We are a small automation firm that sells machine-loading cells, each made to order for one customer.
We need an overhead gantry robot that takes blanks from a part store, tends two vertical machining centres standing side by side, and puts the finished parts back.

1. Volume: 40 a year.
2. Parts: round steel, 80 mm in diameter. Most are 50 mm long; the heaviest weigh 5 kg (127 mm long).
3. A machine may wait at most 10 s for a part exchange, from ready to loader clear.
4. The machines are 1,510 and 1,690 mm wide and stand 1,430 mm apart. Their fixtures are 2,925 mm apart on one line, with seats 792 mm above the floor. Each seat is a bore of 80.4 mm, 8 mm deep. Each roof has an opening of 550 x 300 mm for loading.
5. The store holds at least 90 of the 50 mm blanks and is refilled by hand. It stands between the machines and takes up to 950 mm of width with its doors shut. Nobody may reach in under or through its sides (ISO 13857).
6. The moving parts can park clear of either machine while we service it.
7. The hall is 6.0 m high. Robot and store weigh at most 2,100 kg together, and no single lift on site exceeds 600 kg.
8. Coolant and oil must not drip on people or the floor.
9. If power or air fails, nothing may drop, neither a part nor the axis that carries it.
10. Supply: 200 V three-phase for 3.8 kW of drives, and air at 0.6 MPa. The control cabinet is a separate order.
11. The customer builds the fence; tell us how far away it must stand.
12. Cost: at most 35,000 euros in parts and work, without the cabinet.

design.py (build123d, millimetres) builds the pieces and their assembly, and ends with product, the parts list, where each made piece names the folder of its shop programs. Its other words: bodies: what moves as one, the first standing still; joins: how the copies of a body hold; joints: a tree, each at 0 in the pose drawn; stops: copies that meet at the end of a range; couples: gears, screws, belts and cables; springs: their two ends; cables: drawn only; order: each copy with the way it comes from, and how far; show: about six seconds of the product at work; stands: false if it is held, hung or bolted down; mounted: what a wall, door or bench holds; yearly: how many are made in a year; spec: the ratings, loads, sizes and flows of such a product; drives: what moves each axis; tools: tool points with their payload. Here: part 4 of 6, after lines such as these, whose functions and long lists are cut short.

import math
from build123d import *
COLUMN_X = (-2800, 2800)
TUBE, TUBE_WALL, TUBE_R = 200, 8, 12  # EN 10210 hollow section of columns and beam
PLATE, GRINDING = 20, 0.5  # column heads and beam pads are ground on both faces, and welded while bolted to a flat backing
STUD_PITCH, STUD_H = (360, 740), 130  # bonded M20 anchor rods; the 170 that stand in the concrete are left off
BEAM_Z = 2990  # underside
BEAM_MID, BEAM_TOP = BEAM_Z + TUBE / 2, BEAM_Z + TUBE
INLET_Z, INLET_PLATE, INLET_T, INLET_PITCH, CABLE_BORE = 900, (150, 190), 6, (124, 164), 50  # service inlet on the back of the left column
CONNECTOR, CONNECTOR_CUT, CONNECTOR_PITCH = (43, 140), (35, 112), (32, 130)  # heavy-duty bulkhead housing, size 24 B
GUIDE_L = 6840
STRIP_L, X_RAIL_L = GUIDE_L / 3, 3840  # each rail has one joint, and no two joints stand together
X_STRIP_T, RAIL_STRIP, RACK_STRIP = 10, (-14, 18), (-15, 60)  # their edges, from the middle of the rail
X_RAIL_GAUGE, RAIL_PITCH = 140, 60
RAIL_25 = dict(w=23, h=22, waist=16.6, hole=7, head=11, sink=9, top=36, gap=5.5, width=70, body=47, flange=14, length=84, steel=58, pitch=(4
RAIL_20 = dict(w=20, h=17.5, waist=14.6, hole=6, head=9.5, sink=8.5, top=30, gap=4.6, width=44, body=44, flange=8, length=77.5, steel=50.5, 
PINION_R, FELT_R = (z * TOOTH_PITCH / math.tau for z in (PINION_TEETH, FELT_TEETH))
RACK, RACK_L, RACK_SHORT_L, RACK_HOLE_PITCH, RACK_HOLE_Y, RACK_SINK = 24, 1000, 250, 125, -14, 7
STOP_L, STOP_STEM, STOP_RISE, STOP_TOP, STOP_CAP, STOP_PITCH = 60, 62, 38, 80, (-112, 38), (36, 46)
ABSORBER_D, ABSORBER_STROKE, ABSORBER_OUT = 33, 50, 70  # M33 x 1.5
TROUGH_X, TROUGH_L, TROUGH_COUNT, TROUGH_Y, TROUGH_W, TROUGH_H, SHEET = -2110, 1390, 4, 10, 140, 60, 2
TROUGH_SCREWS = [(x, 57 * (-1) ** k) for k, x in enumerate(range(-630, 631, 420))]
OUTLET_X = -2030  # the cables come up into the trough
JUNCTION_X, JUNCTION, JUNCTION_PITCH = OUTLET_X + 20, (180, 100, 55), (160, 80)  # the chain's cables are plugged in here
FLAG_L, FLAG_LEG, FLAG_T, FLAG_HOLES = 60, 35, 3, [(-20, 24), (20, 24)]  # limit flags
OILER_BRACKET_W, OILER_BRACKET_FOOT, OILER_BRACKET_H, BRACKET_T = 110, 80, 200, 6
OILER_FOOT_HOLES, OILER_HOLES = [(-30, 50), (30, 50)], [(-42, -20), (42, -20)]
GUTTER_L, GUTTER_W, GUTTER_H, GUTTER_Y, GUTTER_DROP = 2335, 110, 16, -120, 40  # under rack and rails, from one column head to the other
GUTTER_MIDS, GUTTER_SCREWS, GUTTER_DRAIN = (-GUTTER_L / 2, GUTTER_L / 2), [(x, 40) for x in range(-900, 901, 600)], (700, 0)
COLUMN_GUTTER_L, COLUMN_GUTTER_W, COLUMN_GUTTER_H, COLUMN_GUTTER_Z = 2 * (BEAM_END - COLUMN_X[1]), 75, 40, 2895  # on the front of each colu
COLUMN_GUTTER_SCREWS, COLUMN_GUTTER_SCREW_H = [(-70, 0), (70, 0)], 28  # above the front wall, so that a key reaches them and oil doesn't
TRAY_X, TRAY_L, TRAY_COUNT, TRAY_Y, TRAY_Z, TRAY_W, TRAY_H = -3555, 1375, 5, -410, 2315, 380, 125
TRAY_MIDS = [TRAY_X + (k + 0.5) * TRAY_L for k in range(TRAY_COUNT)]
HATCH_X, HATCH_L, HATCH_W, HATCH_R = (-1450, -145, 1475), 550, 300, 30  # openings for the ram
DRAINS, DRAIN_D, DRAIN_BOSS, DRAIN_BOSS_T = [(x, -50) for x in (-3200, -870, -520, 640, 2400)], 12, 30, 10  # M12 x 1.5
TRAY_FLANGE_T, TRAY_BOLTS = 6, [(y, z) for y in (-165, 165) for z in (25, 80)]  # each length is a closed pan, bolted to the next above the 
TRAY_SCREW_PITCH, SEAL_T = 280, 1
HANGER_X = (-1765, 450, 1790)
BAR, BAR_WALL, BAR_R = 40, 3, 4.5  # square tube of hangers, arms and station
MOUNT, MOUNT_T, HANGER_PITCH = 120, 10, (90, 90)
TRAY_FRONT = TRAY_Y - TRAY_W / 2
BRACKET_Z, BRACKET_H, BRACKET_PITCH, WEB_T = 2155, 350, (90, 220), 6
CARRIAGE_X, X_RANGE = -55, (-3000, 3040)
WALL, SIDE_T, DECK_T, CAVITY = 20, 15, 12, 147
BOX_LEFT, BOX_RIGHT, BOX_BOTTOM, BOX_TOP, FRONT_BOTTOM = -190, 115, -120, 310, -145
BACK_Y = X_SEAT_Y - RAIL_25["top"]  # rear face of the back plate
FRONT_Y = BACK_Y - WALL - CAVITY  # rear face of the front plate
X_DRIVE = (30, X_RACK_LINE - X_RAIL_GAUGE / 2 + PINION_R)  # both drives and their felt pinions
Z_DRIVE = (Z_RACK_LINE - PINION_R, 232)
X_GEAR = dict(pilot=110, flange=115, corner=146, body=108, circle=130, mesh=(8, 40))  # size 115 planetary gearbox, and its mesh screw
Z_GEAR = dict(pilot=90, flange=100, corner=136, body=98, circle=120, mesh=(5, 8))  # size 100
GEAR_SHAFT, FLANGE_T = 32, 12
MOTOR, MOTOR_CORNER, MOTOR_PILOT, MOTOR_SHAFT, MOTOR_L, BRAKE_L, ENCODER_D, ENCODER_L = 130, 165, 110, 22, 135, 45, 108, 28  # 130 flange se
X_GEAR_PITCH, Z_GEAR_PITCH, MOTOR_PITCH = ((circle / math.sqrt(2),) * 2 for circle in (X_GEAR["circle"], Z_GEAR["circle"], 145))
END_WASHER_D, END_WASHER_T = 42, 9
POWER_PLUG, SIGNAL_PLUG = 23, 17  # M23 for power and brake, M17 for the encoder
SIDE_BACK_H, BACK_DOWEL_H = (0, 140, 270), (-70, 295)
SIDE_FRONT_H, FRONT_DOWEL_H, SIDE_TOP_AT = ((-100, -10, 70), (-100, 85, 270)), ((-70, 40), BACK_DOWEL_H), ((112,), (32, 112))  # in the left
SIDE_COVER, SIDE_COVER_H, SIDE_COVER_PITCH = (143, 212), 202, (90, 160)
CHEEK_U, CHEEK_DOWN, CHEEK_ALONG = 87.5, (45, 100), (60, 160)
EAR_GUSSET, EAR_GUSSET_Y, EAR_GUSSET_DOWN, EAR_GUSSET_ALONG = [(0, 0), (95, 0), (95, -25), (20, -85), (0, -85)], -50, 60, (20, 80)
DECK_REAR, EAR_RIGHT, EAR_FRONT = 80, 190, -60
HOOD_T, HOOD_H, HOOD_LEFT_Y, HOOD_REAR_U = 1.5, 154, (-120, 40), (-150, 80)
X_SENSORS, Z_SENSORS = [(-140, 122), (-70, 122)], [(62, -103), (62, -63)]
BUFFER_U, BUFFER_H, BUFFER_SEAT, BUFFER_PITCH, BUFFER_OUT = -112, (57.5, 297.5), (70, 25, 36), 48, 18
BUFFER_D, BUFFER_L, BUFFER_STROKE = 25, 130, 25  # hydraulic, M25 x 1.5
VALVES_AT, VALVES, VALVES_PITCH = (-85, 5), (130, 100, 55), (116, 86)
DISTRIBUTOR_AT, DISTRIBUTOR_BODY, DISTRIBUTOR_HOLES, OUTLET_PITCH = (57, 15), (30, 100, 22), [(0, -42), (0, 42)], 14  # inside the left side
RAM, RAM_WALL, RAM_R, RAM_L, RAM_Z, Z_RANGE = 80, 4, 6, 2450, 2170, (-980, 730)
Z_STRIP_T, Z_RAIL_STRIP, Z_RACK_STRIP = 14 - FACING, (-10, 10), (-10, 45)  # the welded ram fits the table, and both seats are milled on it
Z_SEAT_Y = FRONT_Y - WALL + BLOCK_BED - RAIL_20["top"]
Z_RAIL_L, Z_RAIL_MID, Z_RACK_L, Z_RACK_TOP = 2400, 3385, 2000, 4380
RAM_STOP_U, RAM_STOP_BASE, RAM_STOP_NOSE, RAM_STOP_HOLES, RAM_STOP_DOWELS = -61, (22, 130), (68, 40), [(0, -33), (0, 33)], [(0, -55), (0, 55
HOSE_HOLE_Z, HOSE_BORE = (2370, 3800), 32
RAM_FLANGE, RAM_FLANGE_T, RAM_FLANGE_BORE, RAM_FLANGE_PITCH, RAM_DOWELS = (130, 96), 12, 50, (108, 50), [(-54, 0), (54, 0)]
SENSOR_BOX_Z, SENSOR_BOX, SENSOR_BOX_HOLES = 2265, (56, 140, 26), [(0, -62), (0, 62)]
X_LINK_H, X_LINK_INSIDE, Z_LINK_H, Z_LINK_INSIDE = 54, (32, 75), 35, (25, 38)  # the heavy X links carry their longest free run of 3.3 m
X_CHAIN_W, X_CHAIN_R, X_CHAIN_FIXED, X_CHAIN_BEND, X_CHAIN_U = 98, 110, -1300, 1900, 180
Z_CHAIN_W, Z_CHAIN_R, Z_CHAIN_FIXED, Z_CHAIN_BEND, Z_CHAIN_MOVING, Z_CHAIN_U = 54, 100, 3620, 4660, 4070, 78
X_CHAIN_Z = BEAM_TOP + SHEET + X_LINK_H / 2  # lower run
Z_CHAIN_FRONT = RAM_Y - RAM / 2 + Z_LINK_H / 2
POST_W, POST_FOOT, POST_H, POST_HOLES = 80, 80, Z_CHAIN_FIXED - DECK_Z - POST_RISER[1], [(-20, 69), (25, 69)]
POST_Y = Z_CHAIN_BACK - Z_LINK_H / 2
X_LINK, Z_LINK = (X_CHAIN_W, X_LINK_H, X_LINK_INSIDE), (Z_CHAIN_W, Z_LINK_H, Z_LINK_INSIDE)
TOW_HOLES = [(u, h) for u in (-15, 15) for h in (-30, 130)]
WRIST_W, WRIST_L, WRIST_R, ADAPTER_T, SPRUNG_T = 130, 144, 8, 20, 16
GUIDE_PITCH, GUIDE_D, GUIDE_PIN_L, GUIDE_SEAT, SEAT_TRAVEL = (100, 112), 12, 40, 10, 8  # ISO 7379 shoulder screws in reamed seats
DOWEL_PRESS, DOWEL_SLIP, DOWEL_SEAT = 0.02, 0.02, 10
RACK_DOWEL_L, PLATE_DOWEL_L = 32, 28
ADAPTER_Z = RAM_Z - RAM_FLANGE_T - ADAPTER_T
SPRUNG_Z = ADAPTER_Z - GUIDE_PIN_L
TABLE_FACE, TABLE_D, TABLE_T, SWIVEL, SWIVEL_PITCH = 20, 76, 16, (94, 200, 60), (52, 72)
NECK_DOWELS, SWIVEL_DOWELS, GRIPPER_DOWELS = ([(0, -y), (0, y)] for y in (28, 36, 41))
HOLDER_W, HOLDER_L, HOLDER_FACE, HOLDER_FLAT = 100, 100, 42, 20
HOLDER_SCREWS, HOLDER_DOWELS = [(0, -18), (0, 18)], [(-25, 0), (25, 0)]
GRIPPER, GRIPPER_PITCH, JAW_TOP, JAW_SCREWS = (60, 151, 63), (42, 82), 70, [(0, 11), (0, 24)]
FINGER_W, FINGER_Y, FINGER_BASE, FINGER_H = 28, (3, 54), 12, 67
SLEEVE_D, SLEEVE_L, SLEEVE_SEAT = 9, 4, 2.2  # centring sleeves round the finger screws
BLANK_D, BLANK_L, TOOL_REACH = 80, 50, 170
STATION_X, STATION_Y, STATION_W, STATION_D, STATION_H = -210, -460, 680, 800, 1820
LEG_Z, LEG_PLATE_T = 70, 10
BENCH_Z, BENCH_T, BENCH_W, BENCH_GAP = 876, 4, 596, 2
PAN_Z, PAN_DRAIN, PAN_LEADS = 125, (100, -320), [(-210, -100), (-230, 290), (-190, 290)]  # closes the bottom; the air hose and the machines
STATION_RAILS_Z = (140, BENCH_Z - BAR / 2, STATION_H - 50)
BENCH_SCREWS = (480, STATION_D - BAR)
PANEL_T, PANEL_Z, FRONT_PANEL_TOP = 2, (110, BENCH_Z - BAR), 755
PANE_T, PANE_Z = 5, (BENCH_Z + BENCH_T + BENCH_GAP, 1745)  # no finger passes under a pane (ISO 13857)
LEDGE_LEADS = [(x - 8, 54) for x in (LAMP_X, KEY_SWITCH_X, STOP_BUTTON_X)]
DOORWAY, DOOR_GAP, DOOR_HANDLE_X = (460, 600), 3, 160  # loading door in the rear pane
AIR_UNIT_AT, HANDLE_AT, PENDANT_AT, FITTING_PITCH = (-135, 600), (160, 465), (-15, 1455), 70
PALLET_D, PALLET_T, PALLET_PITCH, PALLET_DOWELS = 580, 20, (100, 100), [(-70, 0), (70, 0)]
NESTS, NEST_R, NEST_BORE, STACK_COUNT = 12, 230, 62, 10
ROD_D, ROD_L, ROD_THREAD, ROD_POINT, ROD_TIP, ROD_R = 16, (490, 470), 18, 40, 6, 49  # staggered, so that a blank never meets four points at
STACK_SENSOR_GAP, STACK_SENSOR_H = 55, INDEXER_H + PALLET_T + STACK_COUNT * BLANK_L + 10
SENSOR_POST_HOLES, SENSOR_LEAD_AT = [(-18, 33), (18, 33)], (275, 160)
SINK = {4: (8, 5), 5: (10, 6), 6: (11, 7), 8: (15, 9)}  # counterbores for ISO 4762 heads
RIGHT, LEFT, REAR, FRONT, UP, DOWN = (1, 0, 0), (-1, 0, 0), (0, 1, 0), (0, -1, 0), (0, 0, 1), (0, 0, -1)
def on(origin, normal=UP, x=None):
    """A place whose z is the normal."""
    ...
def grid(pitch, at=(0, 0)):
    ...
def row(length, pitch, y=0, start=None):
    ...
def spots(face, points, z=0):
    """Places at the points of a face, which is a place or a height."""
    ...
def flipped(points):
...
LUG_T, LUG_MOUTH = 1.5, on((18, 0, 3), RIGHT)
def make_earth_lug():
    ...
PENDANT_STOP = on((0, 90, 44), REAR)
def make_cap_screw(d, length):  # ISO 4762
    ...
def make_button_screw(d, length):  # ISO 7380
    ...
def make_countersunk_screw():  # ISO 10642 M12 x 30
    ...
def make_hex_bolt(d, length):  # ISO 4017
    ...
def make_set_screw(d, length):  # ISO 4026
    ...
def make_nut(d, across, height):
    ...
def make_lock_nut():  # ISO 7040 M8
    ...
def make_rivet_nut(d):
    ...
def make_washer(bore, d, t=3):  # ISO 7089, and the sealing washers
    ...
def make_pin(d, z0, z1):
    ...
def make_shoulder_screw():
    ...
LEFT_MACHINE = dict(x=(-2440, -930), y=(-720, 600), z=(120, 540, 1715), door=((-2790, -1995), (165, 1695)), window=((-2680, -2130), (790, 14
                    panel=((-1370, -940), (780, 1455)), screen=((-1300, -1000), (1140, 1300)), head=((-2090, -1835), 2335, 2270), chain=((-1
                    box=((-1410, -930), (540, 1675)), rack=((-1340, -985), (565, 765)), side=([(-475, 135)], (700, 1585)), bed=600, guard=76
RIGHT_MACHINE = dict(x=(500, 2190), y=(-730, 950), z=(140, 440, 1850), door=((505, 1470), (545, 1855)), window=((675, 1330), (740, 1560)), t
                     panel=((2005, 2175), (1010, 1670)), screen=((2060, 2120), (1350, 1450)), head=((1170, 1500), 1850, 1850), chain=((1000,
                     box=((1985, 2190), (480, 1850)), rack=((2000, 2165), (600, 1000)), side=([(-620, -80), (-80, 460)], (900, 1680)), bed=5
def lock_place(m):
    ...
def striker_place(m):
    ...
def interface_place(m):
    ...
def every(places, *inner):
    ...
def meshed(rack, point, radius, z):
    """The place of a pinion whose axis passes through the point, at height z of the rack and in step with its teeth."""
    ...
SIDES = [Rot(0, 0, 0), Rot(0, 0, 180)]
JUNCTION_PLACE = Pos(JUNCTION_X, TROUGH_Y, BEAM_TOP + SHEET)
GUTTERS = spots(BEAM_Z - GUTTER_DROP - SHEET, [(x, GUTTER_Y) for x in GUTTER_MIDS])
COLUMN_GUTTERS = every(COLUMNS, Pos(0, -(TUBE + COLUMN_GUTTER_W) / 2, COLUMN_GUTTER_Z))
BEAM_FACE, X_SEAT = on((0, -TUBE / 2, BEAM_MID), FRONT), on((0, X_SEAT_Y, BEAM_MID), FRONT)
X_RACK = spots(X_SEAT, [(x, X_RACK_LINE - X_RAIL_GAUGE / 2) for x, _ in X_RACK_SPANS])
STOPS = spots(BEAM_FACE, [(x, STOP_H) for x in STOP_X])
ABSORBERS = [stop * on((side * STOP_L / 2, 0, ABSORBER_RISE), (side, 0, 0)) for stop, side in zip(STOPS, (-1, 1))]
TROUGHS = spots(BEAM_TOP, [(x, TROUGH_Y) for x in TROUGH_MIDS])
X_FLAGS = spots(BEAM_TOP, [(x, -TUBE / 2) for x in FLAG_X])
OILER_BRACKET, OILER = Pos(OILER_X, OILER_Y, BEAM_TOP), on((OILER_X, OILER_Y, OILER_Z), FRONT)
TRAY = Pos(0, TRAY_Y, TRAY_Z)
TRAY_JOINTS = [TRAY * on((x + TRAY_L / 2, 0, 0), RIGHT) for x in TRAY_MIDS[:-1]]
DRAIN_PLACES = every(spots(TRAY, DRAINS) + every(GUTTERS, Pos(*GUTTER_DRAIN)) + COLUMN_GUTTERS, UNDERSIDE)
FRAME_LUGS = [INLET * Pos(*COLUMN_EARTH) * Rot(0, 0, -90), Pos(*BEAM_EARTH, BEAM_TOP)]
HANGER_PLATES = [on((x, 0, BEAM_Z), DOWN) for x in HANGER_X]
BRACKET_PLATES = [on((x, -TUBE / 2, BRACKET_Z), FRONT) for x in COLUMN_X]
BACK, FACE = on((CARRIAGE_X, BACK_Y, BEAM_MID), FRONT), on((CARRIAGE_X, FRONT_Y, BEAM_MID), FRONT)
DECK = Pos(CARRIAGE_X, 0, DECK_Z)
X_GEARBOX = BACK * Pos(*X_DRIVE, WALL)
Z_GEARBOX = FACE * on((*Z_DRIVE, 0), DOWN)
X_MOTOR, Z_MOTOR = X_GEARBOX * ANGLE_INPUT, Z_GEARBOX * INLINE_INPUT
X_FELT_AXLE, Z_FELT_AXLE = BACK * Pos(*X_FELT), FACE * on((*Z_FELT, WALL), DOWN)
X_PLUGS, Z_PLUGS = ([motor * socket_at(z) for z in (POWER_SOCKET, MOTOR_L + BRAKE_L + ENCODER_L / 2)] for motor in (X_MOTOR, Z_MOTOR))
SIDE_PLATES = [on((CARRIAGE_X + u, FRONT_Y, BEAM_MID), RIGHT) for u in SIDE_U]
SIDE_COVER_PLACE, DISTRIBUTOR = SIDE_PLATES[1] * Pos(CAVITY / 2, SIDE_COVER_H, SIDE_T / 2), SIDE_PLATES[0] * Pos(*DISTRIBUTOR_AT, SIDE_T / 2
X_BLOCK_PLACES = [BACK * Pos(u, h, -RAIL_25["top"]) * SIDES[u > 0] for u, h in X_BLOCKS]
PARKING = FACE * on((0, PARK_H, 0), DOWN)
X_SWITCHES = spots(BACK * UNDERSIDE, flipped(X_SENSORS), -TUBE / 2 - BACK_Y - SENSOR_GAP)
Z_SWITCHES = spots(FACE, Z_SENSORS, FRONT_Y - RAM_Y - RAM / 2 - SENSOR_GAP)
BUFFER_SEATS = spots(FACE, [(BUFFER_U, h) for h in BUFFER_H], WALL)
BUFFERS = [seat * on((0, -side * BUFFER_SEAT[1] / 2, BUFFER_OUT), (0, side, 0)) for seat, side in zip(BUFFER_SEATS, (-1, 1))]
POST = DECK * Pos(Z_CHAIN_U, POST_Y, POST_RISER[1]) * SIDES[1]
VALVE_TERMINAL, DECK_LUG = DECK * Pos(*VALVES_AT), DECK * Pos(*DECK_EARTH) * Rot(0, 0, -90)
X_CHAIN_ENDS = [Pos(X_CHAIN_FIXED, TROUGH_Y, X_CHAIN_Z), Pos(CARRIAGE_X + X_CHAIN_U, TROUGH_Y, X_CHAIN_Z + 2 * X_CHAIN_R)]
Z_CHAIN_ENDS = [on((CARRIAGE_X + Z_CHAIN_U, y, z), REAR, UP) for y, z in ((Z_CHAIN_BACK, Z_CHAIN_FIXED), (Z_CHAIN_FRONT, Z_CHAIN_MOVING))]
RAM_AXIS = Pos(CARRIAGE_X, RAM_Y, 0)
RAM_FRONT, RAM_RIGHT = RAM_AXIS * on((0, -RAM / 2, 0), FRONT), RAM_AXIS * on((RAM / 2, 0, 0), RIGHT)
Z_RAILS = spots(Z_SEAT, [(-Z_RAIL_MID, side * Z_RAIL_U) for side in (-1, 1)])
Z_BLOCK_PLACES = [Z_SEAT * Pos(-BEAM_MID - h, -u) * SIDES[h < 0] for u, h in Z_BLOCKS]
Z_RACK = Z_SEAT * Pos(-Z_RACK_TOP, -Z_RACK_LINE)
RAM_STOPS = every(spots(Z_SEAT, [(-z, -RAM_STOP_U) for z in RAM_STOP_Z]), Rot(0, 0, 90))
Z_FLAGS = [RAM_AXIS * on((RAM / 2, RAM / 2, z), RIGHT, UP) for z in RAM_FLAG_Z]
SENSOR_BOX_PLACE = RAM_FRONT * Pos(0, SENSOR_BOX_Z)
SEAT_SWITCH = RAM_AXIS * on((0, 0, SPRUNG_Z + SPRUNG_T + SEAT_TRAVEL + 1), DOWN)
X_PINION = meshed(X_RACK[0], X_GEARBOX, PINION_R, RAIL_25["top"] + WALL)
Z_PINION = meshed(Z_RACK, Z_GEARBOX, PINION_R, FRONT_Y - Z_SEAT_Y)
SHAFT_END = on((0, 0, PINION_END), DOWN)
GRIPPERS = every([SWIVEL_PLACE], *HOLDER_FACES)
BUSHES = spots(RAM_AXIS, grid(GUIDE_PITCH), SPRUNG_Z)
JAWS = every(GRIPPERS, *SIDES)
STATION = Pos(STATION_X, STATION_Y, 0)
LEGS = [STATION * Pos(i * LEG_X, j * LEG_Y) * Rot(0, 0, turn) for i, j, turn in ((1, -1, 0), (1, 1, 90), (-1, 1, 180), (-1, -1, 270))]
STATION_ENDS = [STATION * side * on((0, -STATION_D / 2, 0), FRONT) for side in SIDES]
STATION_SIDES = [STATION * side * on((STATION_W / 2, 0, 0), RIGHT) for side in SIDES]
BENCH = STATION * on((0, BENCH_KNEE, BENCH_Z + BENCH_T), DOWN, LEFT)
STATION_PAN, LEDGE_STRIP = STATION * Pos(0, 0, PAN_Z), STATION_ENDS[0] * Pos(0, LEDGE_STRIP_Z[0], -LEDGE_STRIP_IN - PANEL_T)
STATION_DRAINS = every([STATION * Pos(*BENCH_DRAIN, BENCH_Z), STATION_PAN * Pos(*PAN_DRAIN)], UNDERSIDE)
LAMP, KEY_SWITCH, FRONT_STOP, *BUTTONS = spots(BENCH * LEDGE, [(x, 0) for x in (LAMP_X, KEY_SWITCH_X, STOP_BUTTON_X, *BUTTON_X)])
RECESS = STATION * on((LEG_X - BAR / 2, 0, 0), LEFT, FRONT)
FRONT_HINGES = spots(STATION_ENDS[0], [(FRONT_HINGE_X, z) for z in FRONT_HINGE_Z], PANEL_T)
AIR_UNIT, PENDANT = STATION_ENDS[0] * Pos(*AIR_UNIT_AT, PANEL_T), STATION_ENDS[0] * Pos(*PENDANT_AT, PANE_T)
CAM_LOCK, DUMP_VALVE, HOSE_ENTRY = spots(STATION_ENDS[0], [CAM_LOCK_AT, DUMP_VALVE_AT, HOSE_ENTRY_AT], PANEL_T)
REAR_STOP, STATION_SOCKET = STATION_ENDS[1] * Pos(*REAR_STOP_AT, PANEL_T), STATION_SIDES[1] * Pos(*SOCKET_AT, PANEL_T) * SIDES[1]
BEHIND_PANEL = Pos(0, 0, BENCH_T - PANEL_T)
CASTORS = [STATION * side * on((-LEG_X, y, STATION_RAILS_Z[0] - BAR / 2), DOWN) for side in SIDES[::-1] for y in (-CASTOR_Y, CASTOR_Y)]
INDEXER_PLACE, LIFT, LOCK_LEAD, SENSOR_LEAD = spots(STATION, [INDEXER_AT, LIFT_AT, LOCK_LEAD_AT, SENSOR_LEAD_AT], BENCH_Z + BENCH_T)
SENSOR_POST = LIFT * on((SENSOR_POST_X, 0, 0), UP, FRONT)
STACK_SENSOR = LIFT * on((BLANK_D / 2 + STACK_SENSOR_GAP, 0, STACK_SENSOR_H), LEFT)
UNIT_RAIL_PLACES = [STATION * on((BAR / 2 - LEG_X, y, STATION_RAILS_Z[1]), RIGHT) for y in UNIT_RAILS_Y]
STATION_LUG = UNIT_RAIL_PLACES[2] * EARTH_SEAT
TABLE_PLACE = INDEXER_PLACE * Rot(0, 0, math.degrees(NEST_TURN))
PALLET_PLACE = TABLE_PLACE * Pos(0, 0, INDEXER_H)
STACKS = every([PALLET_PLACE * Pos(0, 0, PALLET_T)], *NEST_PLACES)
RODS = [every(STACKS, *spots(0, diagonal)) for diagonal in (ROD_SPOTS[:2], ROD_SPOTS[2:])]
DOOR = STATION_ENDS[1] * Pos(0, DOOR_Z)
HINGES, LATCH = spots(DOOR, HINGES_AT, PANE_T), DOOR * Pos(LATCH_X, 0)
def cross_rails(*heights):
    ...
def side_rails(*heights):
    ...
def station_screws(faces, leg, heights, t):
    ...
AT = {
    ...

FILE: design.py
    "X rack dowel": spots(X_SEAT, shifted(X_RACK_PINS, 0, -X_RAIL_GAUGE / 2), RACK - RACK_DOWEL_L),
    "End stop": STOPS,
    "End stop screw": every(STOPS, *spots(STOP_TOP, grid(STOP_PITCH))),
    "Shock absorber": ABSORBERS,
    "Absorber reservoir": ABSORBERS,
    "Absorber nut": ABSORBERS,
    "Feed trough": TROUGHS[:1],
    "Trough": TROUGHS[1:],
    "Trough screw": every(TROUGHS, *spots(SHEET, TROUGH_SCREWS)),
    "Beam grommet": [Pos(OUTLET_X, TROUGH_Y, BEAM_TOP), on((COLUMN_X[0], 0, BEAM_Z), DOWN)],
    "Junction box": [JUNCTION_PLACE],
    "Junction box screw": spots(JUNCTION_PLACE, grid(JUNCTION_PITCH), JUNCTION[2] - SINK[5][1]),
    "X flag": X_FLAGS,
    "X flag screw": every(X_FLAGS, *spots(FLAG_T, FLAG_HOLES)),
    "Lubricator bracket": [OILER_BRACKET],
    "Lubricator bracket screw": spots(OILER_BRACKET, OILER_FOOT_HOLES, BRACKET_T),
    "Lubricator": [OILER],
    "Lubricator tank": [OILER],
    "Lubricator motor": [OILER],
    "Lubricator screw": spots(OILER, OILER_HOLES, 8),
    "X chain anchor": X_CHAIN_ENDS[:1],
    "X anchor screw": spots(X_CHAIN_ENDS[0], chain_end_holes(X_CHAIN_W), X_LINK_H / 2),
    "Earth lug": FRAME_LUGS,
    "Earth screw": every(FRAME_LUGS, Pos(0, 0, LUG_T)),
    "Gutter": GUTTERS,
    "Gutter end": every(GUTTERS, *[on((x, 0, 0), RIGHT) for x in (-GUTTER_L / 2, GUTTER_L / 2 - SHEET)]),
    "Gutter spacer": every(GUTTERS, *spots(SHEET, GUTTER_SCREWS)),
    "Gutter seal": every(GUTTERS, *spots(UNDERSIDE, flipped(GUTTER_SCREWS))),
    "Gutter screw": every(GUTTERS, *spots(UNDERSIDE, flipped(GUTTER_SCREWS), SEAL_T)),
    "Column gutter": COLUMN_GUTTERS,
    "Column gutter end": every(COLUMN_GUTTERS, *[on((x, 0, 0), RIGHT) for x in (-COLUMN_GUTTER_L / 2, COLUMN_GUTTER_L / 2 - SHEET)]),
    "Column gutter screw": every(COLUMN_GUTTERS, *spots(on((0, COLUMN_GUTTER_W / 2 - SHEET, COLUMN_GUTTER_SCREW_H), FRONT), COLUMN_GUTTER_SCREWS)),

    # tray
    "Hanger plate": HANGER_PLATES,
    "Hanger": spots(TRAY_Z - BAR, [(x, 0) for x in HANGER_X]),
    "Hanger arm": [on((x, -BAR / 2, TRAY_Z - BAR / 2), FRONT) for x in HANGER_X],
    "Bracket plate": BRACKET_PLATES,
    "Bracket arm": [on((x, -TUBE / 2 - MOUNT_T, TRAY_Z - BAR / 2), FRONT) for x in COLUMN_X],
    "Bracket web": [on((x, -TUBE / 2 - MOUNT_T, TRAY_Z - BAR), LEFT, FRONT) for x in COLUMN_X],
    "Arm plug": [on((x, TRAY_FRONT, TRAY_Z - BAR / 2), FRONT) for x in HANGER_X + COLUMN_X],
    "Bracket screw": every(HANGER_PLATES, *spots(MOUNT_T, grid(HANGER_PITCH))) + every(BRACKET_PLATES, *spots(MOUNT_T, grid(BRACKET_PITCH))),
    "Left end tray": [TRAY * Pos(TRAY_MIDS[0], 0)],
    "Left machine tray": [TRAY * Pos(TRAY_MIDS[1], 0)],
    "Station tray": [TRAY * Pos(TRAY_MIDS[2], 0)],
    "Right machine tray": [TRAY * Pos(TRAY_MIDS[3], 0)],
    "Right end tray": [TRAY * Pos(TRAY_MIDS[4], 0)],
    "Tray end": [TRAY * on((x, 0, 0), RIGHT) for x in (TRAY_X, TRAY_X + TRAY_COUNT * TRAY_L - SHEET)],
    "Tray collar": every(spots(TRAY, [(x, 0) for x in HATCH_X], SHEET), *SIDES),
    "Tray flange": every(TRAY_JOINTS, Pos(0, 0, -TRAY_FLANGE_T), Pos()),
    "Drain boss": DRAIN_PLACES + STATION_DRAINS,
    "Drain cock": every(DRAIN_PLACES + STATION_DRAINS, Pos(0, 0, DRAIN_BOSS_T)),
    "Tray bolt": every(TRAY_JOINTS, *spots(TRAY_FLANGE_T, TRAY_BOLTS)),
    "Tray nut": every(TRAY_JOINTS, *spots(UNDERSIDE, flipped(TRAY_BOLTS), TRAY_FLANGE_T)),
    "Arm rivet nut": spots(TRAY, ARM_HOLES),
    "Tray seal": spots(TRAY, ARM_HOLES, SHEET),
    "Tray screw": spots(TRAY, ARM_HOLES, SHEET + SEAL_T),
    # carriage
    "Back plate": [BACK],
    "X block": X_BLOCK_PLACES,
    "X oil fitting": every(X_BLOCK_PLACES, oil_port(RAIL_25)),
    "X block screw": spots(BACK, X_BLOCK_HOLES, WALL - SINK[8][1]),
    "Stepped side plate": SIDE_PLATES[:1],
    "Side plate": SIDE_PLATES[1:],
    "Side dowel": [plate * edge * Pos(h, 0, -DOWEL_SEAT) for plate, front in zip(SIDE_PLATES, FRONT_DOWEL_H) for edge, heights in zip(SIDE_EDGES, (front, BACK_DOWEL_H)) for h in heights],
    "Side cover": [SIDE_COVER_PLACE],
    "Side cover screw": spots(SIDE_COVER_PLACE, grid(SIDE_COVER_PITCH), HOOD_T),
    "Back plate screw": spots(BACK * UNDERSIDE, flipped(BACK_SIDE_HOLES)),
    "Deck cheek": [DECK * on((CHEEK_U, BACK_Y, -DECK_T), RIGHT)],
    "Cheek screw": spots(BACK, CHEEK_HOLES, WALL - SINK[6][1]),
    "Ear gusset": [DECK * on((EAR_GUSSET_U, EAR_GUSSET_Y, -DECK_T), FRONT)],
    "Ear gusset screw": [DECK * on((EAR_GUSSET_U - SIDE_T, EAR_GUSSET_Y, -DECK_T - EAR_GUSSET_DOWN), LEFT)],
    "Front plate": [FACE],
    "Front plate screw": spots(FACE, FRONT_SIDE_HOLES, WALL - SINK[6][1]),
    "Z block": Z_BLOCK_PLACES,
    "Z oil fitting": every(Z_BLOCK_PLACES, oil_port(RAIL_20)),
    "Z block screw": spots(FACE * UNDERSIDE, flipped(Z_BLOCK_HOLES), -SINK[5][1]),
    "Buffer seat": BUFFER_SEATS,
    "Buffer seat screw": spots(FACE, BUFFER_SEAT_HOLES, WALL + BUFFER_SEAT[2]),
    "Buffer": BUFFERS,
    "Buffer nut": every(BUFFERS, Pos(0, 0, BUFFER_SEAT[1])),
    "Parking plunger": [PARKING],
    "Parking pin": [PARKING],
    "Mesh screw": [BACK * on((*X_DRIVE, WALL / 2), FRONT) * Pos(0, 0, X_GEAR["pilot"] / 2 + X_GEAR["mesh"][1])],
    "Mesh nut": [BACK * X_MESH_EDGE],
    "Mesh set screw": [FACE * on((*Z_DRIVE, WALL / 2), LEFT) * Pos(0, 0, Z_GEAR["pilot"] / 2 + Z_GEAR["mesh"][1])],
    "Deck": [DECK * Pos(0, 0, -DECK_T)],
    "Deck screw": spots(DECK, DECK_HOLES, -SINK[6][1]),
    "Motor hood": [DECK * on((BOX_LEFT - HOOD_T, DECK_REAR + HOOD_T, -HOOD_H / 2), RIGHT, UP)],
    "Hood screw": every([DECK * Pos(0, 0, -DECK_T / 2)], *[on((BOX_LEFT - HOOD_T, y, 0), LEFT) for y in HOOD_LEFT_Y], *[on((u, DECK_REAR + HOOD_T, 0), REAR) for u in HOOD_REAR_U]),
    "Limit switch": X_SWITCHES + Z_SWITCHES,
    "Limit switch nut": spots(BACK * UNDERSIDE, flipped(X_SENSORS)) + spots(FACE, Z_SENSORS, WALL),
    "Valve terminal": [VALVE_TERMINAL],
    "Valve screw": spots(VALVE_TERMINAL, grid(VALVES_PITCH), 8),
    "Valve fitting": every([VALVE_TERMINAL], *VALVE_PORTS),
    "Oil distributor": [DISTRIBUTOR],
    "Distributor screw": spots(DISTRIBUTOR, DISTRIBUTOR_HOLES, DISTRIBUTOR_BODY[2]),
    "Deck earth lug": [DECK_LUG],
    "Deck earth screw": [DECK_LUG * Pos(0, 0, LUG_T)],
    "Post riser": [DECK * Pos(Z_CHAIN_U, POST_Y - POST_HOLES[0][1])],
    "Chain post": [POST],
    "Post screw": spots(POST, [(-x, y) for x, y in POST_HOLES], BRACKET_T),
    "X chain tow end": X_CHAIN_ENDS[1:],
    "X tow screw": spots(X_CHAIN_ENDS[1], chain_end_holes(X_CHAIN_W), X_LINK_H / 2),
    "X energy chain": [Pos(X_CHAIN_BEND, TROUGH_Y, X_CHAIN_Z + X_CHAIN_R)],
    "Z chain anchor": Z_CHAIN_ENDS[:1],
    "Z anchor screw": spots(Z_CHAIN_ENDS[0], chain_end_holes(Z_CHAIN_W), Z_LINK_H / 2),
    # X drive
    "X gearbox": [X_GEARBOX],
    "X planet carrier": [X_PINION],
    "X gearbox input": [X_MOTOR],
    "X gearbox screw": spots(X_GEARBOX, grid(X_GEAR_PITCH), FLANGE_T),
    "X pinion": [X_PINION],
    "X key": [X_PINION],
    "X end washer": [X_PINION * SHAFT_END],
    "X end screw": [X_PINION * SHAFT_END * Pos(0, 0, END_WASHER_T - 0.06)],
    "X motor": [X_MOTOR],
    "X stator": [X_MOTOR],
    "X rotor": [X_MOTOR],
    "X brake": [X_MOTOR * Pos(0, 0, MOTOR_L)],
    "X encoder": [X_MOTOR * Pos(0, 0, MOTOR_L + BRAKE_L)],
    "X motor screw": spots(X_MOTOR, grid(MOTOR_PITCH), FLANGE_T),
    "X felt axle": [X_FELT_AXLE],
    "X felt pinion": [meshed(X_RACK[0], X_FELT_AXLE, FELT_R, RAIL_25["top"])],
    # Z drive
    "Z gearbox": [Z_GEARBOX],
    "Z planet carrier": [Z_PINION],
    "Z gearbox input": [Z_MOTOR],
    "Z gearbox screw": spots(FACE, grid(Z_GEAR_PITCH, Z_DRIVE), WALL - SINK[8][1]),
    "Z pinion": [Z_PINION],
    "Z key": [Z_PINION],
    "Z end washer": [Z_PINION * SHAFT_END],
    "Z end screw": [Z_PINION * SHAFT_END * Pos(0, 0, END_WASHER_T - 0.06)],
    "Z motor": [Z_MOTOR],
    "Z stator": [Z_MOTOR],
    "Z rotor": [Z_MOTOR],
    "Z brake": [Z_MOTOR * Pos(0, 0, MOTOR_L)],
    "Z encoder": [Z_MOTOR * Pos(0, 0, MOTOR_L + BRAKE_L)],
    "Z motor screw": spots(Z_MOTOR, grid(MOTOR_PITCH), FLANGE_T),
    "Z felt axle": [Z_FELT_AXLE],
    "Z felt pinion": [meshed(Z_RACK, Z_FELT_AXLE, FELT_R, FRONT_Y - WALL - Z_SEAT_Y)],
    "Encoder plug": [X_PLUGS[1], Z_PLUGS[1]],
    "Motor plug": [X_PLUGS[0], Z_PLUGS[0]],
    # ram
    "Ram": [RAM_AXIS * Pos(0, 0, RAM_Z)],
    "Ram rail strip": [Z_RAILS[0] * Pos(0, 0, -Z_STRIP_T)],
    "Ram rack strip": [Z_RAILS[1] * Pos(0, 0, -Z_STRIP_T)],
    "Ram flange": [RAM_AXIS * Pos(0, 0, RAM_Z - RAM_FLANGE_T)],
    "Ram cap": [RAM_AXIS * Pos(0, 0, RAM_Z + RAM_L)],
    "Z rail": Z_RAILS,
    "Z rail screw": every(Z_RAILS, *spots(RAIL_20["h"] - RAIL_20["sink"], row(Z_RAIL_L, RAIL_PITCH))),
    "Z rack": [Z_RACK],
    "Z rack screw": spots(Z_RACK, row(Z_RACK_L, RACK_HOLE_PITCH, RACK_HOLE_Y, 0), RACK - RACK_SINK),
    "Z rack dowel": spots(Z_RACK, RACK_DOWEL, RACK - RACK_DOWEL_L),
    "Ram stop": RAM_STOPS,
    "Ram stop screw": every(RAM_STOPS, *spots(PLATE - SINK[8][1], RAM_STOP_HOLES)),
    "Ram stop dowel": every(RAM_STOPS, *spots(PLATE - PLATE_DOWEL_L, RAM_STOP_DOWELS)),
    "Z flag": Z_FLAGS,
    "Z flag screw": every(Z_FLAGS, *spots(FLAG_T, FLAG_HOLES)),
    "Ram grommet": spots(RAM_RIGHT, [(0, z) for z in HOSE_HOLE_Z]),
    "Tow plate": [RAM_FRONT * Pos(0, Z_CHAIN_MOVING)],
    "Tow plate screw": spots(RAM_FRONT, shifted(TOW_HOLES, 0, Z_CHAIN_MOVING), BRACKET_T),
    "Z chain tow end": Z_CHAIN_ENDS[1:],
    "Z tow screw": spots(Z_CHAIN_ENDS[1], chain_end_holes(Z_CHAIN_W), Z_LINK_H / 2),
    "Z energy chain": [on((CARRIAGE_X + Z_CHAIN_U, Z_CHAIN_FRONT + Z_CHAIN_R, Z_CHAIN_BEND), FRONT, UP)],
    "Sensor box": [SENSOR_BOX_PLACE],
    "Sensor box screw": spots(SENSOR_BOX_PLACE, SENSOR_BOX_HOLES, SENSOR_BOX[2] - SINK[4][1]),
    # head
    "Wrist adapter": [RAM_AXIS * Pos(0, 0, ADAPTER_Z)],
    "Wrist dowel": spots(RAM_AXIS, RAM_DOWELS, ADAPTER_Z + ADAPTER_T - DOWEL_SEAT),
    "Wrist screw": spots(RAM_AXIS, grid(RAM_FLANGE_PITCH), RAM_Z),
    "Seat switch": [SEAT_SWITCH],
    "Seat switch nut": [RAM_AXIS * on((0, 0, ADAPTER_Z), DOWN)],
    "Guide pin": spots(RAM_AXIS * on((0, 0, SPRUNG_Z), DOWN), grid(GUIDE_PITCH)),
    "Seat spring": spots(RAM_AXIS, grid(GUIDE_PITCH), SPRUNG_Z + SPRUNG_T),
    "Sprung plate": [RAM_AXIS * Pos(0, 0, SPRUNG_Z)],
    "Guide bush": BUSHES[::3],
    "Free bush": BUSHES[1:3],
    "Neck": [NECK_PLACE],
    "Neck dowel": spots(NECK_PLACE, NECK_DOWELS, -9) + spots(NECK_PLACE * NECK_FACE, SWIVEL_DOWELS, -9),
    "Neck screw": spots(RAM_AXIS, NECK_HOLES, SPRUNG_Z + SPRUNG_T - SINK[6][1]),
    "Swivel unit": [SWIVEL_PLACE],
    "Swivel screw": spots(SWIVEL_PLACE * on((0, 0, TABLE_FACE + TABLE_T + SWIVEL_SINK), DOWN), grid(SWIVEL_PITCH)),
    "Swivel fitting": every([SWIVEL_PLACE], *SWIVEL_PORTS),
    "Swivel table": [SWIVEL_PLACE],
    "Table fitting": every([SWIVEL_PLACE], *TABLE_PORTS),
    "Gripper holder": [SWIVEL_PLACE],
    "Holder dowel": spots(SWIVEL_PLACE, HOLDER_DOWELS, TABLE_FACE - 9) + every(GRIPPERS, *spots(-9, GRIPPER_DOWELS)),
    "Holder screw": spots(SWIVEL_PLACE * on((0, 0, -20), DOWN), HOLDER_SCREWS),
    "Gripper": GRIPPERS,
    "Gripper screw": every(GRIPPERS, *spots(GRIPPER_SEAT, grid(GRIPPER_PITCH))),
    "Gripper fitting": every(GRIPPERS, *GRIPPER_PORTS),
    "Workpiece": [GRIPPERS[1] * Pos(0, 0, TOOL_REACH - HOLDER_FACE)],
    "Gripper jaw": JAWS,
    "Centring sleeve": every(JAWS, *spots(JAW_TOP - SLEEVE_L / 2, JAW_SCREWS)),
    "Finger": every(JAWS, Pos(0, 0, JAW_TOP)),
    "Finger screw": every(JAWS, *spots(JAW_TOP + FINGER_BASE, JAW_SCREWS)),
    # part station
    "Front right leg": [LEGS[0] * Pos(0, 0, LEG_Z)],
    "Rear right leg": [LEGS[1] * Pos(0, 0, LEG_Z)],
    "Station leg": every(LEGS[2:], Pos(0, 0, LEG_Z)),
    "Leg plate": every(LEGS, Pos(0, 0, LEG_Z - LEG_PLATE_T)),
    "Levelling foot": LEGS,
    "Leg nut": every(LEGS, on((0, 0, LEG_Z - LEG_PLATE_T), DOWN)),
    "Leg plug": every(LEGS, Pos(0, 0, STATION_H)),
    "Side rail": side_rails(*STATION_RAILS_Z[1:]),
    "Castor rail": side_rails(STATION_RAILS_Z[0]),
    "Castor rivet nut": CASTORS,
    "Castor": CASTORS,
    "Castor wheel": every(CASTORS, CASTOR_AXLE),
    "Cross rail": cross_rails(*STATION_RAILS_Z[::2]),
    "Bench rail": cross_rails(STATION_RAILS_Z[1]),
    **{name: [place] for name, place in zip(("Pallet rail", "Middle rail", "Lift rail"), UNIT_RAIL_PLACES)},
    "Station pan": [STATION_PAN],
    "Pan collar": spots(STATION_PAN, PAN_LEADS, SHEET),
    "Ledge strip": [LEDGE_STRIP],
    "Strip grommet": spots(LEDGE_STRIP, LEDGE_LEADS, PANEL_T),
    "Leg rivet nut": [leg * Pos(0, 0, LEG_Z) * nut for leg, nuts in zip(LEGS, LEG_NUTS) for nut in nuts],
    "Rail rivet nut": spots(STATION, grid(BENCH_SCREWS) + UNIT_HOLES, BENCH_Z),
    "Earth rivet nut": [STATION_LUG],
    "Station earth lug": [STATION_LUG],
    "Station earth screw": [STATION_LUG * Pos(0, 0, LUG_T)],
    "Bench": [BENCH],
    "Ledge end": [BENCH * on((x, 0, 0), RIGHT) for x in (-STATION_W / 2, STATION_W / 2 - BENCH_T)],
    "Table rim": every([STATION * Pos(0, 0, BENCH_Z + BENCH_T)], *SIDES),
    "Bench screw": spots(STATION, grid(BENCH_SCREWS), BENCH_Z + BENCH_T),
    "Bench grommet": [LOCK_LEAD, SENSOR_LEAD],
    "Sensor post": [SENSOR_POST],
    "Sensor post screw": spots(SENSOR_POST * UNDERSIDE, flipped(SENSOR_POST_HOLES), BENCH_T),
    "Stack sensor": [STACK_SENSOR],
    "Stack sensor nut": [SENSOR_POST * on((0, y, STACK_SENSOR_H), side) for y, side in ((0, FRONT), (BRACKET_T, REAR))],
    "Hinge stile": STATION_ENDS[:1],
    "Front hinge": FRONT_HINGES,
    "Front hinge screw": spots(STATION_ENDS[0] * UNDERSIDE, flipped(STILE_HOLES)),
    "Rear panel": [STATION_ENDS[1] * Pos(0, PANEL_Z[0])],
    "Side panel": [RECESS * Pos(0, SIDE_PANEL_Z[0])],
    "Side panel screw": station_screws([RECESS], LEG_Y, PANEL_SCREW_Z, PANEL_T),
    "Socket panel": [STATION_SIDES[1] * Pos(0, PANEL_Z[0])],
    "Station connector": [STATION_SOCKET],
    "Station connector screw": spots(STATION_SOCKET, grid(CONNECTOR_PITCH), 5),
    "Station connector nut": spots(STATION_SOCKET * UNDERSIDE, grid(CONNECTOR_PITCH), PANEL_T),
    "Panel screw": spots(STATION_ENDS[0], STILE_SCREWS, PANEL_T) + station_screws(STATION_ENDS[1:], LEG_X, PANEL_SCREW_Z, PANEL_T) + station_screws(STATION_SIDES[1:], LEG_Y, PANEL_SCREW_Z, PANEL_T),
    "Front pane": [STATION_ENDS[0] * Pos(0, PANE_Z[0])],
    "Rear pane": [STATION_ENDS[1] * Pos(0, PANE_Z[0])],
    "Side pane": every(STATION_SIDES, Pos(0, PANE_Z[0])),
    "Pane screw": station_screws(STATION_ENDS, LEG_X, PANE_SCREW_Z, PANE_T) + station_screws(STATION_SIDES, LEG_Y, PANE_SCREW_Z, PANE_T),
    "Hinge": HINGES,
    "Hinge screw": spots(DOOR * UNDERSIDE, DOORWAY_HOLES),
    "Door switch": [LATCH],
    "Door switch screw": spots(LATCH, DOOR_SWITCH_HOLES, PANE_T),
    "Door": [DOOR],
    "Door leaf": HINGES,
    "Door leaf screw": spots(DOOR * UNDERSIDE, DOOR_HOLES),
    "Door handle": [DOOR * Pos(DOOR_HANDLE_X, 0, PANE_T) * Rot(0, 0, 90)],
    "Door handle screw": spots(DOOR * UNDERSIDE, DOOR_HANDLE_HOLES),
    "Door magnet": [LATCH],
    "Door magnet screw": spots(LATCH, ACTUATOR_HOLES, PANE_T),
    "Push button": BUTTONS,
    "Stop button": [FRONT_STOP, REAR_STOP],
    "Push contacts": BUTTONS,
    "Stop contacts": [FRONT_STOP, REAR_STOP * BEHIND_PANEL],
    "Key switch": [KEY_SWITCH],
    "Key contacts": [KEY_SWITCH],
    "Pilot lamp": [LAMP],
    "Lamp block": [LAMP],
    "Front door": STATION_ENDS[:1],
    "Front door leaf": FRONT_HINGES,
    "Front leaf screw": spots(STATION_ENDS[0] * UNDERSIDE, flipped(FRONT_DOOR_HOLES)),
    "Cam lock": [CAM_LOCK],
    "Cam lock nut": [CAM_LOCK * on((0, 0, -PANEL_T), DOWN) * Rot(0, 0, 90)],
    "Air unit": [AIR_UNIT],
    "Handle": [STATION_ENDS[0] * Pos(*HANDLE_AT, PANEL_T)],
    "Air unit screw": spots(STATION_ENDS[0] * UNDERSIDE, flipped(pair(AIR_UNIT_AT))),
    "Dump valve": [DUMP_VALVE],
    "Dump valve screw": spots(DUMP_VALVE * UNDERSIDE, DUMP_VALVE_HOLES, PANEL_T),
    "Panel grommet": [HOSE_ENTRY],
    "Handle screw": spots(STATION_ENDS[0] * UNDERSIDE, flipped(pair(HANDLE_AT))),
    "Lock insert": [CAM_LOCK],
    "Lock cam": [CAM_LOCK * CAM_BACK],
    "Cam screw": [CAM_LOCK * CAM_BACK],
    "Pendant cradle": [PENDANT],
    "Pendant": [PENDANT],
    "Pendant stop": [PENDANT * PENDANT_STOP],
    "Cradle screw": spots(STATION_ENDS[0] * UNDERSIDE, flipped(pair(PENDANT_AT))),
    "Lift": [LIFT],
    "Lift rod": [LIFT],
    "Indexer": [INDEXER_PLACE],
    "Unit screw": spots(STATION, UNIT_HOLES, BENCH_Z + BENCH_T + FLANGE_T),
    "Indexer table": [TABLE_PLACE],
    "Pallet": [PALLET_PLACE],
    "Pallet screw": spots(PALLET_PLACE, grid(PALLET_PITCH), PALLET_T),
    "Pallet dowel": spots(PALLET_PLACE, PALLET_DOWELS, -DOWEL_SEAT),
    "Guide rod": RODS[0],
    "Short guide rod": RODS[1],
    "Rod point": [rod * Pos(0, 0, length) for rods, length in zip(RODS, ROD_L) for rod in rods],
    "Rod screw": every(STACKS, *spots(UNDERSIDE, ROD_SPOTS, PALLET_T - SINK[8][1])),
    "Blank": every(STACKS[:-1], *[Pos(0, 0, (k + 0.5) * BLANK_L) for k in range(STACK_COUNT)]),
    # machining centres
    "Left machine bed": [Pos()],
    "Left machine enclosure": [Pos()],
    "Left machine door": [Pos()],
    "Left machine window": [Pos()],
    "Left machine control": [Pos()],
    "Left machine rack": [Pos()],
    "Left machine side door": [Pos()],
    "Left machine table": [Pos()],
    "Left machine duct": [Pos()],
    "Left machine spindle": [Pos()],
    "Left machine changer": [Pos()],
    "Left machine cabinet": [Pos()],
    "Left machine cooler": [Pos()],
    "Left machine vent": [Pos()],
    "Left machine screen": [Pos()],
    "Left machine lamp base": [Pos()],
    "Left machine lock": [lock_place(LEFT_MACHINE)],
    "Left machine striker": [striker_place(LEFT_MACHINE)],
    "Left machine interface": [interface_place(LEFT_MACHINE)],
    "Left machine lamp": [Pos()],
    "Right machine bed": [Pos()],
    "Right machine enclosure": [Pos()],
    "Right machine door": [Pos()],
    "Right machine window": [Pos()],

    "Right machine control": [Pos()],
    "Right machine rack": [Pos()],
    "Right machine side door": [Pos()],
    "Right machine table": [Pos()],
    "Right machine duct": [Pos()],
    "Right machine spindle": [Pos()],
    "Right machine fan": [Pos()],
    "Right machine lamp base": [Pos()],
    "Right machine lock": [lock_place(RIGHT_MACHINE)],
    "Right machine striker": [striker_place(RIGHT_MACHINE)],
    "Right machine interface": [interface_place(RIGHT_MACHINE)],
    "Right machine lamp": [Pos()],
}


def placed(name, piece):
    return [place * piece for place in AT[name]]


if __name__ == "__main__":
    assembly = Compound(children=[
        *placed("Floor plate", make_floor_plate()),  # Floor plate
        *placed("Service column", make_service_column()),  # Service column
        *placed("Column", make_column()),  # Column
        *placed("Foot gusset", make_foot_gusset()),  # Foot gusset
        *placed("Side gusset", make_side_gusset()),  # Side gusset
        *placed("Head plate", make_head_plate()),  # Head plate
        *placed("Head gusset", make_head_gusset()),  # Head gusset
        *placed("Foot stud", make_pin(20, -STUD_H, 0)),  # Foot stud
        *placed("Foot washer", make_washer(21, 37)),  # Foot washer
        *placed("Foot nut", make_nut(20, 30, 18)),  # Foot nut
        *placed("Jack screw", make_hex_bolt(16, 40)),  # Jack screw
        *placed("Inlet plate", make_inlet_plate()),  # Inlet plate
        *placed("Inlet screw", make_cap_screw(5, 12)),  # Inlet screw
        *placed("Air bulkhead", make_gland(10)),  # Air bulkhead
        *placed("Cord gland", make_gland(8)),  # Cord gland
        *placed("Service connector", make_service_connector()),  # Service connector
        *placed("Connector screw", make_cap_screw(4, 10)),  # Connector screw
        *placed("Head washer", make_washer(17, 30)),  # Head washer
        *placed("Head bolt", make_hex_bolt(16, 40)),  # Head bolt
        *placed("Beam", make_beam()),  # Beam
        *placed("Beam extension", make_beam_extension()),  # Beam extension
        *placed("Beam pad", make_beam_pad()),  # Beam pad
        *placed("Beam cap", make_beam_cap()),  # Beam cap
        *placed("Hand hole cover", make_hand_hole_cover()),  # Hand hole cover
        *placed("Cover screw", make_button_screw(5, 10)),  # Cover screw
        *placed("Rail strip bed", make_resin_bed(RAIL_STRIP, RAIL_STRIP_HOLES)),  # Rail strip bed
        *placed("Rack strip bed", make_resin_bed(RACK_STRIP, RACK_STRIP_HOLES)),  # Rack strip bed
        *placed("Rail strip", make_rail_strip()),  # Rail strip
        *placed("Left rack strip", make_left_rack_strip()),  # Left rack strip
        *placed("Middle rack strip", make_middle_rack_strip()),  # Middle rack strip
        *placed("Right rack strip", make_right_rack_strip()),  # Right rack strip
        *placed("Strip screw", make_cap_screw(6, 12)),  # Strip screw
        *placed("X rail", make_rail(RAIL_25, X_RAIL_L)),  # X rail
        *placed("X rail end", make_rail(RAIL_25, GUIDE_L - X_RAIL_L)),  # X rail end
        *placed("X rail screw", make_cap_screw(6, 20)),  # X rail screw
        *placed("X rack", make_rack(RACK_L)),  # X rack
        *placed("X rack end", make_rack(RACK_SHORT_L)),  # X rack end
        *placed("X rack screw", make_cap_screw(6, 25)),  # X rack screw
        *placed("X rack dowel", make_pin(6, 0, RACK_DOWEL_L)),  # X rack dowel
        *placed("End stop", make_end_stop()),  # End stop
        *placed("End stop screw", make_cap_screw(8, 90)),  # End stop screw
        *placed("Shock absorber", make_absorber()),  # Shock absorber
        *placed("Absorber reservoir", make_absorber_reservoir()),  # Absorber reservoir
        *placed("Absorber nut", make_nut(ABSORBER_D, 41, 8)),  # Absorber nut
        *placed("Feed trough", make_feed_trough()),  # Feed trough
        *placed("Trough", make_trough()),  # Trough
        *placed("Trough screw", make_button_screw(6, 10)),  # Trough screw
        *placed("Beam grommet", make_grommet(CABLE_BORE, TUBE_WALL)),  # Beam grommet
        *placed("Junction box", make_junction_box()),  # Junction box
        *placed("Junction box screw", make_cap_screw(5, 60)),  # Junction box screw
        *placed("X flag", make_limit_flag()),  # X flag
        *placed("X flag screw", make_cap_screw(4, 10)),  # X flag screw
        *placed("Lubricator bracket", make_lubricator_bracket()),  # Lubricator bracket
        *placed("Lubricator bracket screw", make_cap_screw(8, 16)),  # Lubricator bracket screw
        *placed("Lubricator", make_lubricator()),  # Lubricator
        *placed("Lubricator tank", make_lubricator_tank()),  # Lubricator tank
        *placed("Lubricator motor", make_lubricator_motor()),  # Lubricator motor
        *placed("Lubricator screw", make_cap_screw(6, 16)),  # Lubricator screw
        *placed("X chain anchor", make_chain_end(*X_LINK)),  # X chain anchor
        *placed("X anchor screw", make_cap_screw(5, 65)),  # X anchor screw
        *placed("Earth lug", make_earth_lug()),  # Earth lug
        *placed("Earth screw", make_cap_screw(6, 10)),  # Earth screw
        *placed("Gutter", make_gutter()),  # Gutter
        *placed("Gutter end", make_gutter_end()),  # Gutter end
        *placed("Gutter spacer", make_washer(6.4, 15, GUTTER_DROP)),  # Gutter spacer
        *placed("Gutter seal", make_washer(6.7, 10, SEAL_T)),  # Gutter seal
        *placed("Gutter screw", make_cap_screw(6, 50)),  # Gutter screw
        *placed("Column gutter", make_column_gutter()),  # Column gutter
        *placed("Column gutter end", make_column_gutter_end()),  # Column gutter end
        *placed("Column gutter screw", make_button_screw(6, 10)),  # Column gutter screw
        *placed("Hanger plate", make_hanger_plate()),  # Hanger plate
        *placed("Hanger", make_hanger()),  # Hanger
        *placed("Hanger arm", make_hanger_arm()),  # Hanger arm
        *placed("Bracket plate", make_bracket_plate()),  # Bracket plate
        *placed("Bracket arm", make_bracket_arm()),  # Bracket arm
        *placed("Bracket web", make_bracket_web()),  # Bracket web
        *placed("Arm plug", make_tube_plug()),  # Arm plug
        *placed("Bracket screw", make_cap_screw(8, 20)),  # Bracket screw
        *placed("Left end tray", make_left_end_tray()),  # Left end tray
        *placed("Left machine tray", make_left_machine_tray()),  # Left machine tray
        *placed("Station tray", make_station_tray()),  # Station tray
        *placed("Right machine tray", make_right_machine_tray()),  # Right machine tray
        *placed("Right end tray", make_right_end_tray()),  # Right end tray
        *placed("Tray end", make_tray_end()),  # Tray end
        *placed("Tray collar", make_tray_collar()),  # Tray collar
        *placed("Tray flange", make_tray_flange()),  # Tray flange
        *placed("Drain boss", make_drain_boss()),  # Drain boss
        *placed("Drain cock", make_drain_cock()),  # Drain cock
        *placed("Tray bolt", make_cap_screw(8, 25)),  # Tray bolt
        *placed("Tray nut", make_lock_nut()),  # Tray nut
        *placed("Arm rivet nut", make_rivet_nut(6)),  # Arm rivet nut
        *placed("Tray seal", make_washer(6.7, 10, SEAL_T)),  # Tray seal
        *placed("Tray screw", make_button_screw(6, 16)),  # Tray screw
        *placed("Back plate", make_back_plate()),  # Back plate
        *placed("X block", make_guide_block(RAIL_25)),  # X block
        *placed("X oil fitting", make_oil_fitting()),  # X oil fitting
        *placed("X block screw", make_cap_screw(8, 20)),  # X block screw
        *placed("Stepped side plate", make_stepped_side_plate()),  # Stepped side plate
        *placed("Side plate", make_side_plate()),  # Side plate
        *placed("Side dowel", make_pin(8, 0, PLATE_DOWEL_L)),  # Side dowel
        *placed("Side cover", make_side_cover()),  # Side cover
        *placed("Side cover screw", make_button_screw(5, 10)),  # Side cover screw
        *placed("Back plate screw", make_cap_screw(6, 30)),  # Back plate screw
        *placed("Deck cheek", make_deck_cheek()),  # Deck cheek
        *placed("Cheek screw", make_cap_screw(6, 25)),  # Cheek screw
        *placed("Ear gusset", make_ear_gusset()),  # Ear gusset
        *placed("Ear gusset screw", make_cap_screw(6, 25)),  # Ear gusset screw
        *placed("Front plate", make_front_plate()),  # Front plate
        *placed("Front plate screw", make_cap_screw(6, 25)),  # Front plate screw
        *placed("Z block", make_guide_block(RAIL_20)),  # Z block
        *placed("Z oil fitting", make_oil_fitting()),  # Z oil fitting
        *placed("Z block screw", make_cap_screw(5, 16)),  # Z block screw
        *placed("Buffer seat", make_buffer_seat()),  # Buffer seat
        *placed("Buffer seat screw", make_cap_screw(10, 55)),  # Buffer seat screw
        *placed("Buffer", make_buffer()),  # Buffer
        *placed("Buffer nut", make_nut(BUFFER_D, 30, 8)),  # Buffer nut
        *placed("Parking plunger", make_parking_plunger()),  # Parking plunger
        *placed("Parking pin", make_parking_pin()),  # Parking pin
        *placed("Mesh screw", make_hex_bolt(*X_GEAR["mesh"])),  # Mesh screw
        *placed("Mesh nut", make_nut(8, 13, 4)),  # Mesh nut
        *placed("Mesh set screw", make_set_screw(*Z_GEAR["mesh"])),  # Mesh set screw
        *placed("Deck", make_deck()),  # Deck
        *placed("Deck screw", make_cap_screw(6, 16)),  # Deck screw
        *placed("Motor hood", make_motor_hood()),  # Motor hood
        *placed("Hood screw", make_button_screw(5, 10)),  # Hood screw
        *placed("Limit switch", make_proximity_switch()),  # Limit switch
        *placed("Limit switch nut", make_nut(12, 18, 6)),  # Limit switch nut
        *placed("Valve terminal", make_valve_terminal()),  # Valve terminal
        *placed("Valve screw", make_cap_screw(5, 16)),  # Valve screw
        *placed("Valve fitting", make_air_fitting()),  # Valve fitting
        *placed("Oil distributor", make_oil_distributor()),  # Oil distributor
        *placed("Distributor screw", make_cap_screw(5, 30)),  # Distributor screw
        *placed("Deck earth lug", make_earth_lug()),  # Deck earth lug
        *placed("Deck earth screw", make_cap_screw(6, 10)),  # Deck earth screw
        *placed("Post riser", make_post_riser()),  # Post riser
        *placed("Chain post", make_chain_post()),  # Chain post
        *placed("Post screw", make_cap_screw(8, 45)),  # Post screw
        *placed("X chain tow end", make_chain_end(*X_LINK)),  # X chain tow end
        *placed("X tow screw", make_cap_screw(5, 65)),  # X tow screw
        *placed("X energy chain", make_energy_chain(*X_LINK, X_CHAIN_R, X_CHAIN_BEND - CARRIAGE_X - X_CHAIN_U)),  # X energy chain
        *placed("Z chain anchor", make_chain_end(*Z_LINK)),  # Z chain anchor
        *placed("Z anchor screw", make_cap_screw(5, 40)),  # Z anchor screw
        *placed("X gearbox", make_angle_gearbox()),  # X gearbox
        *placed("X planet carrier", make_planet_carrier()),  # X planet carrier
        *placed("X gearbox input", make_angle_input()),  # X gearbox input
        *placed("X gearbox screw", make_cap_screw(8, 30)),  # X gearbox screw
        *placed("X pinion", make_pinion()),  # X pinion
        *placed("X key", make_key()),  # X key
        *placed("X end washer", make_end_washer()),  # X end washer
        *placed("X end screw", make_countersunk_screw()),  # X end screw
        *placed("X motor", make_motor_housing()),  # X motor
        *placed("X stator", make_motor_stator()),  # X stator
        *placed("X rotor", make_motor_rotor()),  # X rotor
        *placed("X brake", make_motor_brake()),  # X brake
        *placed("X encoder", make_motor_encoder()),  # X encoder
        *placed("X motor screw", make_cap_screw(8, 25)),  # X motor screw
        *placed("X felt axle", make_felt_axle()),  # X felt axle
        *placed("X felt pinion", make_felt_pinion()),  # X felt pinion
        *placed("Z gearbox", make_inline_gearbox()),  # Z gearbox
        *placed("Z planet carrier", make_planet_carrier()),  # Z planet carrier
        *placed("Z gearbox input", make_inline_input()),  # Z gearbox input
        *placed("Z gearbox screw", make_cap_screw(8, 20)),  # Z gearbox screw
        *placed("Z pinion", make_pinion()),  # Z pinion
        *placed("Z key", make_key()),  # Z key
        *placed("Z end washer", make_end_washer()),  # Z end washer
        *placed("Z end screw", make_countersunk_screw()),  # Z end screw
        *placed("Z motor", make_motor_housing()),  # Z motor
        *placed("Z stator", make_motor_stator()),  # Z stator
        *placed("Z rotor", make_motor_rotor()),  # Z rotor
        *placed("Z brake", make_motor_brake()),  # Z brake
        *placed("Z encoder", make_motor_encoder()),  # Z encoder
        *placed("Z motor screw", make_cap_screw(8, 25)),  # Z motor screw
        *placed("Z felt axle", make_felt_axle()),  # Z felt axle
        *placed("Z felt pinion", make_felt_pinion()),  # Z felt pinion
        *placed("Encoder plug", make_motor_plug(SIGNAL_PLUG)),  # Encoder plug
        *placed("Motor plug", make_motor_plug(POWER_PLUG)),  # Motor plug
        *placed("Ram", make_ram()),  # Ram
        *placed("Ram rail strip", make_ram_rail_strip()),  # Ram rail strip
        *placed("Ram rack strip", make_ram_rack_strip()),  # Ram rack strip
        *placed("Ram flange", make_ram_flange()),  # Ram flange
        *placed("Ram cap", make_ram_cap()),  # Ram cap
        *placed("Z rail", make_rail(RAIL_20, Z_RAIL_L)),  # Z rail
        *placed("Z rail screw", make_cap_screw(5, 16)),  # Z rail screw
        *placed("Z rack", make_rack(Z_RACK_L)),  # Z rack
        *placed("Z rack screw", make_cap_screw(6, 25)),  # Z rack screw
        *placed("Z rack dowel", make_pin(6, 0, RACK_DOWEL_L)),  # Z rack dowel
        *placed("Ram stop", make_ram_stop()),  # Ram stop
        *placed("Ram stop screw", make_cap_screw(8, 20)),  # Ram stop screw
        *placed("Ram stop dowel", make_pin(8, 0, PLATE_DOWEL_L)),  # Ram stop dowel
        *placed("Z flag", make_limit_flag()),  # Z flag
        *placed("Z flag screw", make_cap_screw(4, 8)),  # Z flag screw
        *placed("Ram grommet", make_grommet(HOSE_BORE, RAM_WALL)),  # Ram grommet
        *placed("Tow plate", make_tow_plate()),  # Tow plate
        *placed("Tow plate screw", make_cap_screw(4, 12)),  # Tow plate screw
        *placed("Z chain tow end", make_chain_end(*Z_LINK)),  # Z chain tow end
        *placed("Z tow screw", make_cap_screw(5, 40)),  # Z tow screw
        *placed("Z energy chain", make_energy_chain(*Z_LINK, Z_CHAIN_R, Z_CHAIN_BEND - Z_CHAIN_MOVING)),  # Z energy chain
        *placed("Sensor box", make_sensor_box()),  # Sensor box
        *placed("Sensor box screw", make_cap_screw(4, 25)),  # Sensor box screw
        *placed("Wrist adapter", make_wrist_adapter()),  # Wrist adapter
        *placed("Wrist dowel", make_pin(8, 0, 20)),  # Wrist dowel
        *placed("Wrist screw", make_cap_screw(8, 30)),  # Wrist screw
        *placed("Seat switch", make_proximity_switch()),  # Seat switch
        *placed("Seat switch nut", make_nut(12, 18, 6)),  # Seat switch nut
        *placed("Guide pin", make_shoulder_screw()),  # Guide pin
        *placed("Seat spring", make_seat_spring()),  # Seat spring
        *placed("Sprung plate", make_sprung_plate()),  # Sprung plate
        *placed("Guide bush", make_guide_bush()),  # Guide bush
        *placed("Free bush", make_free_bush()),  # Free bush
        *placed("Neck", make_neck()),  # Neck
        *placed("Neck dowel", make_pin(6, 0, 16)),  # Neck dowel
        *placed("Neck screw", make_cap_screw(6, 20)),  # Neck screw
        *placed("Swivel unit", make_swivel_body()),  # Swivel unit
        *placed("Swivel screw", make_cap_screw(6, 50)),  # Swivel screw
        *placed("Swivel fitting", make_air_fitting()),  # Swivel fitting
        *placed("Swivel table", make_swivel_table()),  # Swivel table
        *placed("Table fitting", make_air_fitting()),  # Table fitting
        *placed("Gripper holder", make_gripper_holder()),  # Gripper holder
